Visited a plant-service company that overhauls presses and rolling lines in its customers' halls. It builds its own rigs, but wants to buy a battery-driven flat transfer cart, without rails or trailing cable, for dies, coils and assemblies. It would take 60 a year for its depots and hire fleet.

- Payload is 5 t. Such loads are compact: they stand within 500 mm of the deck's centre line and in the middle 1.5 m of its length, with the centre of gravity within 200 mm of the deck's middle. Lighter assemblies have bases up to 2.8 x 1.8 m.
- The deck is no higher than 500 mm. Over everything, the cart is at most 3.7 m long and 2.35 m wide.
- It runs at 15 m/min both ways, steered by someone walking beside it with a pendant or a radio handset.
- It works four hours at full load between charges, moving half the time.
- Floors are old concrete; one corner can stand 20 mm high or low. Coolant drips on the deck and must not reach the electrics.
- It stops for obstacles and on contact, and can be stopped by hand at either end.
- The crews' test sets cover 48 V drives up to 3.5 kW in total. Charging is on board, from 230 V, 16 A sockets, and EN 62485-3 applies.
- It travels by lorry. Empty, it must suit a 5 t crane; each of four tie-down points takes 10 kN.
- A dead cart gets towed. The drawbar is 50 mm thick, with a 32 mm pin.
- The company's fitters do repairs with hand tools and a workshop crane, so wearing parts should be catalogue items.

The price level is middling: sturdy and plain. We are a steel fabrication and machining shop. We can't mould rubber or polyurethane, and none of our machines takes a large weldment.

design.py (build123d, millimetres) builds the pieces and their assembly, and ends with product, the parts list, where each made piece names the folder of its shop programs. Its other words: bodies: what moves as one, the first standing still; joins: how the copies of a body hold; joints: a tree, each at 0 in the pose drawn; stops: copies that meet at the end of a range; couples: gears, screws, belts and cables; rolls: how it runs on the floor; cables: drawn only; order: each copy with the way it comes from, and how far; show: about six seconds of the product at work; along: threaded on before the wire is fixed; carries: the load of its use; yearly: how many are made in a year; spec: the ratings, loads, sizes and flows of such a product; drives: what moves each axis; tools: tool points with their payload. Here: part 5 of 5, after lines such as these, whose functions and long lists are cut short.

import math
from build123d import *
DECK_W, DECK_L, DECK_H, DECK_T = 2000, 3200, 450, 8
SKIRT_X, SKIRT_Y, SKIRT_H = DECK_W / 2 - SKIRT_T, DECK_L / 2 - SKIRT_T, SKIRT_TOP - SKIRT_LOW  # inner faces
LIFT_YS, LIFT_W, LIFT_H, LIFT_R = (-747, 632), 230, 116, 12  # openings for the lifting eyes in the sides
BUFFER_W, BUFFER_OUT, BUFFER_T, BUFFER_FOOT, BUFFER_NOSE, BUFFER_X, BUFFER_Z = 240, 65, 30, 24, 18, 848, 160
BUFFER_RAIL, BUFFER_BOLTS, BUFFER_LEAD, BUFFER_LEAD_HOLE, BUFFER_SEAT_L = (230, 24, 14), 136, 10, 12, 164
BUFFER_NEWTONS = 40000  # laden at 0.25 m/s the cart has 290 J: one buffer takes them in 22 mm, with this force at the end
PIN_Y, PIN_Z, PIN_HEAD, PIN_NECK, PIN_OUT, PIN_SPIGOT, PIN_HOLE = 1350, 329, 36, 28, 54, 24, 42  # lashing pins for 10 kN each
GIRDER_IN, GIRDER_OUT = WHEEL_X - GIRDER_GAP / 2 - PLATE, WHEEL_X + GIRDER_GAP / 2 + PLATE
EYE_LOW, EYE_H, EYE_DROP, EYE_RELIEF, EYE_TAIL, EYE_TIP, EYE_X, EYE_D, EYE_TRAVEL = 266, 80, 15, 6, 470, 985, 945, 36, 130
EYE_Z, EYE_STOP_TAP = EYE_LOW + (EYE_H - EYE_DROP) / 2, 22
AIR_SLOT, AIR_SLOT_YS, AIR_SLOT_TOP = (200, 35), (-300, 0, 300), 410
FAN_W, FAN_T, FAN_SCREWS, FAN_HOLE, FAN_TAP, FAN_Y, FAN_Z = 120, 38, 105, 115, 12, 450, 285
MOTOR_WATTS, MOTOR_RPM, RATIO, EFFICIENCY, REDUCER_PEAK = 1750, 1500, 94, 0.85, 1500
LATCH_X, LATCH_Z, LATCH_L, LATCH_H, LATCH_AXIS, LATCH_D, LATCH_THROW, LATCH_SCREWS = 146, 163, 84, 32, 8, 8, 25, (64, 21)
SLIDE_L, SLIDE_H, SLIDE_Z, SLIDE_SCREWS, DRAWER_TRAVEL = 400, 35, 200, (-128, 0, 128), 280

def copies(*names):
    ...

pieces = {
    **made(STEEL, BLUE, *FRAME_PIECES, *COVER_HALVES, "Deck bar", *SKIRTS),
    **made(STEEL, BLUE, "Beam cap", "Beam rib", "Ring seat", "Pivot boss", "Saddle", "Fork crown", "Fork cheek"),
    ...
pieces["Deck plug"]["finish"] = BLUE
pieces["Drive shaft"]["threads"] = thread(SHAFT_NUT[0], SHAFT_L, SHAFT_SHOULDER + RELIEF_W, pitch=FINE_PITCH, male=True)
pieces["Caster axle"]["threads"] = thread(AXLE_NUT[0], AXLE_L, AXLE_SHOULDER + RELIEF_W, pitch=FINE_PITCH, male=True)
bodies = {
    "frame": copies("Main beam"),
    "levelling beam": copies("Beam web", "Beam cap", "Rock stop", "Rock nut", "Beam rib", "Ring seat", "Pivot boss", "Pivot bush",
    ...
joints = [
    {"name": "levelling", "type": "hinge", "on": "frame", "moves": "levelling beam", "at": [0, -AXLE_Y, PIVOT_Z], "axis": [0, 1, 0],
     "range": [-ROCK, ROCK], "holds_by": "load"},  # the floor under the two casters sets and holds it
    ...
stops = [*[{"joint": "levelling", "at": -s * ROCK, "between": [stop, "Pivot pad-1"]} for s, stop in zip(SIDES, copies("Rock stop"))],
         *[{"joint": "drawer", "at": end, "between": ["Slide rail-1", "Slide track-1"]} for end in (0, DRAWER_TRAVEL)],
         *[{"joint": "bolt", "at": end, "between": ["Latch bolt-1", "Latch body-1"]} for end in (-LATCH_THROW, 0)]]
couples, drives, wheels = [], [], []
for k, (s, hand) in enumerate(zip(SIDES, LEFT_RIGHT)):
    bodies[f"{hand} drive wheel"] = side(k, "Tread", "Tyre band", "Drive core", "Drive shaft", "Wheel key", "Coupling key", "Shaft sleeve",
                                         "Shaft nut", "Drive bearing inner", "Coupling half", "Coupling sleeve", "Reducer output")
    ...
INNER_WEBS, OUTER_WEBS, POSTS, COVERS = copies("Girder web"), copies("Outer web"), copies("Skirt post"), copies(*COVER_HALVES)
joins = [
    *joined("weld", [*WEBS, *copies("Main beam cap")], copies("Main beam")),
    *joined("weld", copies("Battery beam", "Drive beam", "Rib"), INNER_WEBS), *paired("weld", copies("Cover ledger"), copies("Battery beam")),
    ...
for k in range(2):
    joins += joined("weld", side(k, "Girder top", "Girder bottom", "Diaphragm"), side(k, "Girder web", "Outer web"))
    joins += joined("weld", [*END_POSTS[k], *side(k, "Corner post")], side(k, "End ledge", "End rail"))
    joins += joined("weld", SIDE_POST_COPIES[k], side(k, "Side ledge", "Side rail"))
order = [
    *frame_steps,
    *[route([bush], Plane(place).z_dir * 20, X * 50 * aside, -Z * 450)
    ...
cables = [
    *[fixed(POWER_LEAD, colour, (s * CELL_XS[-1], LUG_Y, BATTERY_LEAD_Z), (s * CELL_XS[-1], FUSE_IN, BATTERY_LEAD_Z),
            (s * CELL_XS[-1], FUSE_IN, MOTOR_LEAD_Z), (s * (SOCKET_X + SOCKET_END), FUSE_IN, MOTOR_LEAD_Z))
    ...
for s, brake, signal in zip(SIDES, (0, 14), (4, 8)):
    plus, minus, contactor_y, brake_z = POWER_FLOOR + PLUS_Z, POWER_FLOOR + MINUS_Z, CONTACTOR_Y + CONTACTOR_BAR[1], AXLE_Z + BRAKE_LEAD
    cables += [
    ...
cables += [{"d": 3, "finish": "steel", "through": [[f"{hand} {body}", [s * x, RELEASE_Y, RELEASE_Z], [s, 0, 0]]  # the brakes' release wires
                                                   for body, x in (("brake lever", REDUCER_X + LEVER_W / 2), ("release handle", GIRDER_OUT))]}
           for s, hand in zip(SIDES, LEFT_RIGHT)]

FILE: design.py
product = {
    "name": "Trackless battery transfer cart, 5 t",
    "yearly": 60,
    "pieces": pieces,
    "bodies": bodies,
    "joins": joins,
    "joints": joints,
    "stops": stops,
    "couples": couples,
    "drives": drives,
    "rolls": {"along": [0, -1, 0], "wheels": wheels},
    "tools": [{"on": COVERS[0], "at": [0, -1, DECK_H], "payload_kg": 5000}],
    "carries": [{"on": [*COVERS, *copies("Deck plate")], "newtons": 49050}],
    "cables": cables,
    "order": order,
    "show": [{"light": True, "move": {"roll": 500}, "seconds": 2},
             {"move": {"roll": 350, "left swivel": 180, "right swivel": 180}, "seconds": 1.2},
             {"move": {"roll": 0}, "seconds": 1.4},
             {"move": {"bolt": -LATCH_THROW}, "seconds": 0.4}, {"move": {"drawer": DRAWER_TRAVEL}, "seconds": 1}],
    "spec": {"grams": 4300000, "size": [None, None, DECK_H], "volts": 48, "watts": 2 * MOTOR_WATTS,
             "flows": [{"of": "air", "bar": 0, "in": [AIR_SLOT[0] - GIRDER_IN, 0, AIR_SLOT_TOP - AIR_SLOT[1] / 2],
                        "out": [5 - GIRDER_OUT, FAN_Y, FAN_Z], "bore": 25}],
             "loads": [{"on": "Lashing pin-1", "newtons": 10000, "way": [0, 0, 1], "at": [-SKIRT_X - PIN_OUT / 2, -PIN_Y, PIN_Z]},
                       {"on": "Lifting eye-1", "newtons": 21000, "way": [0, 0, 1], "at": [-EYE_X, LIFT_YS[0], EYE_Z]},
                       {"on": "Buffer rail-1", "newtons": BUFFER_NEWTONS, "way": [0, 1, 0],
                        "at": [-BUFFER_X, -DECK_L / 2 - BUFFER_RAIL[2], BUFFER_Z]}]},
}
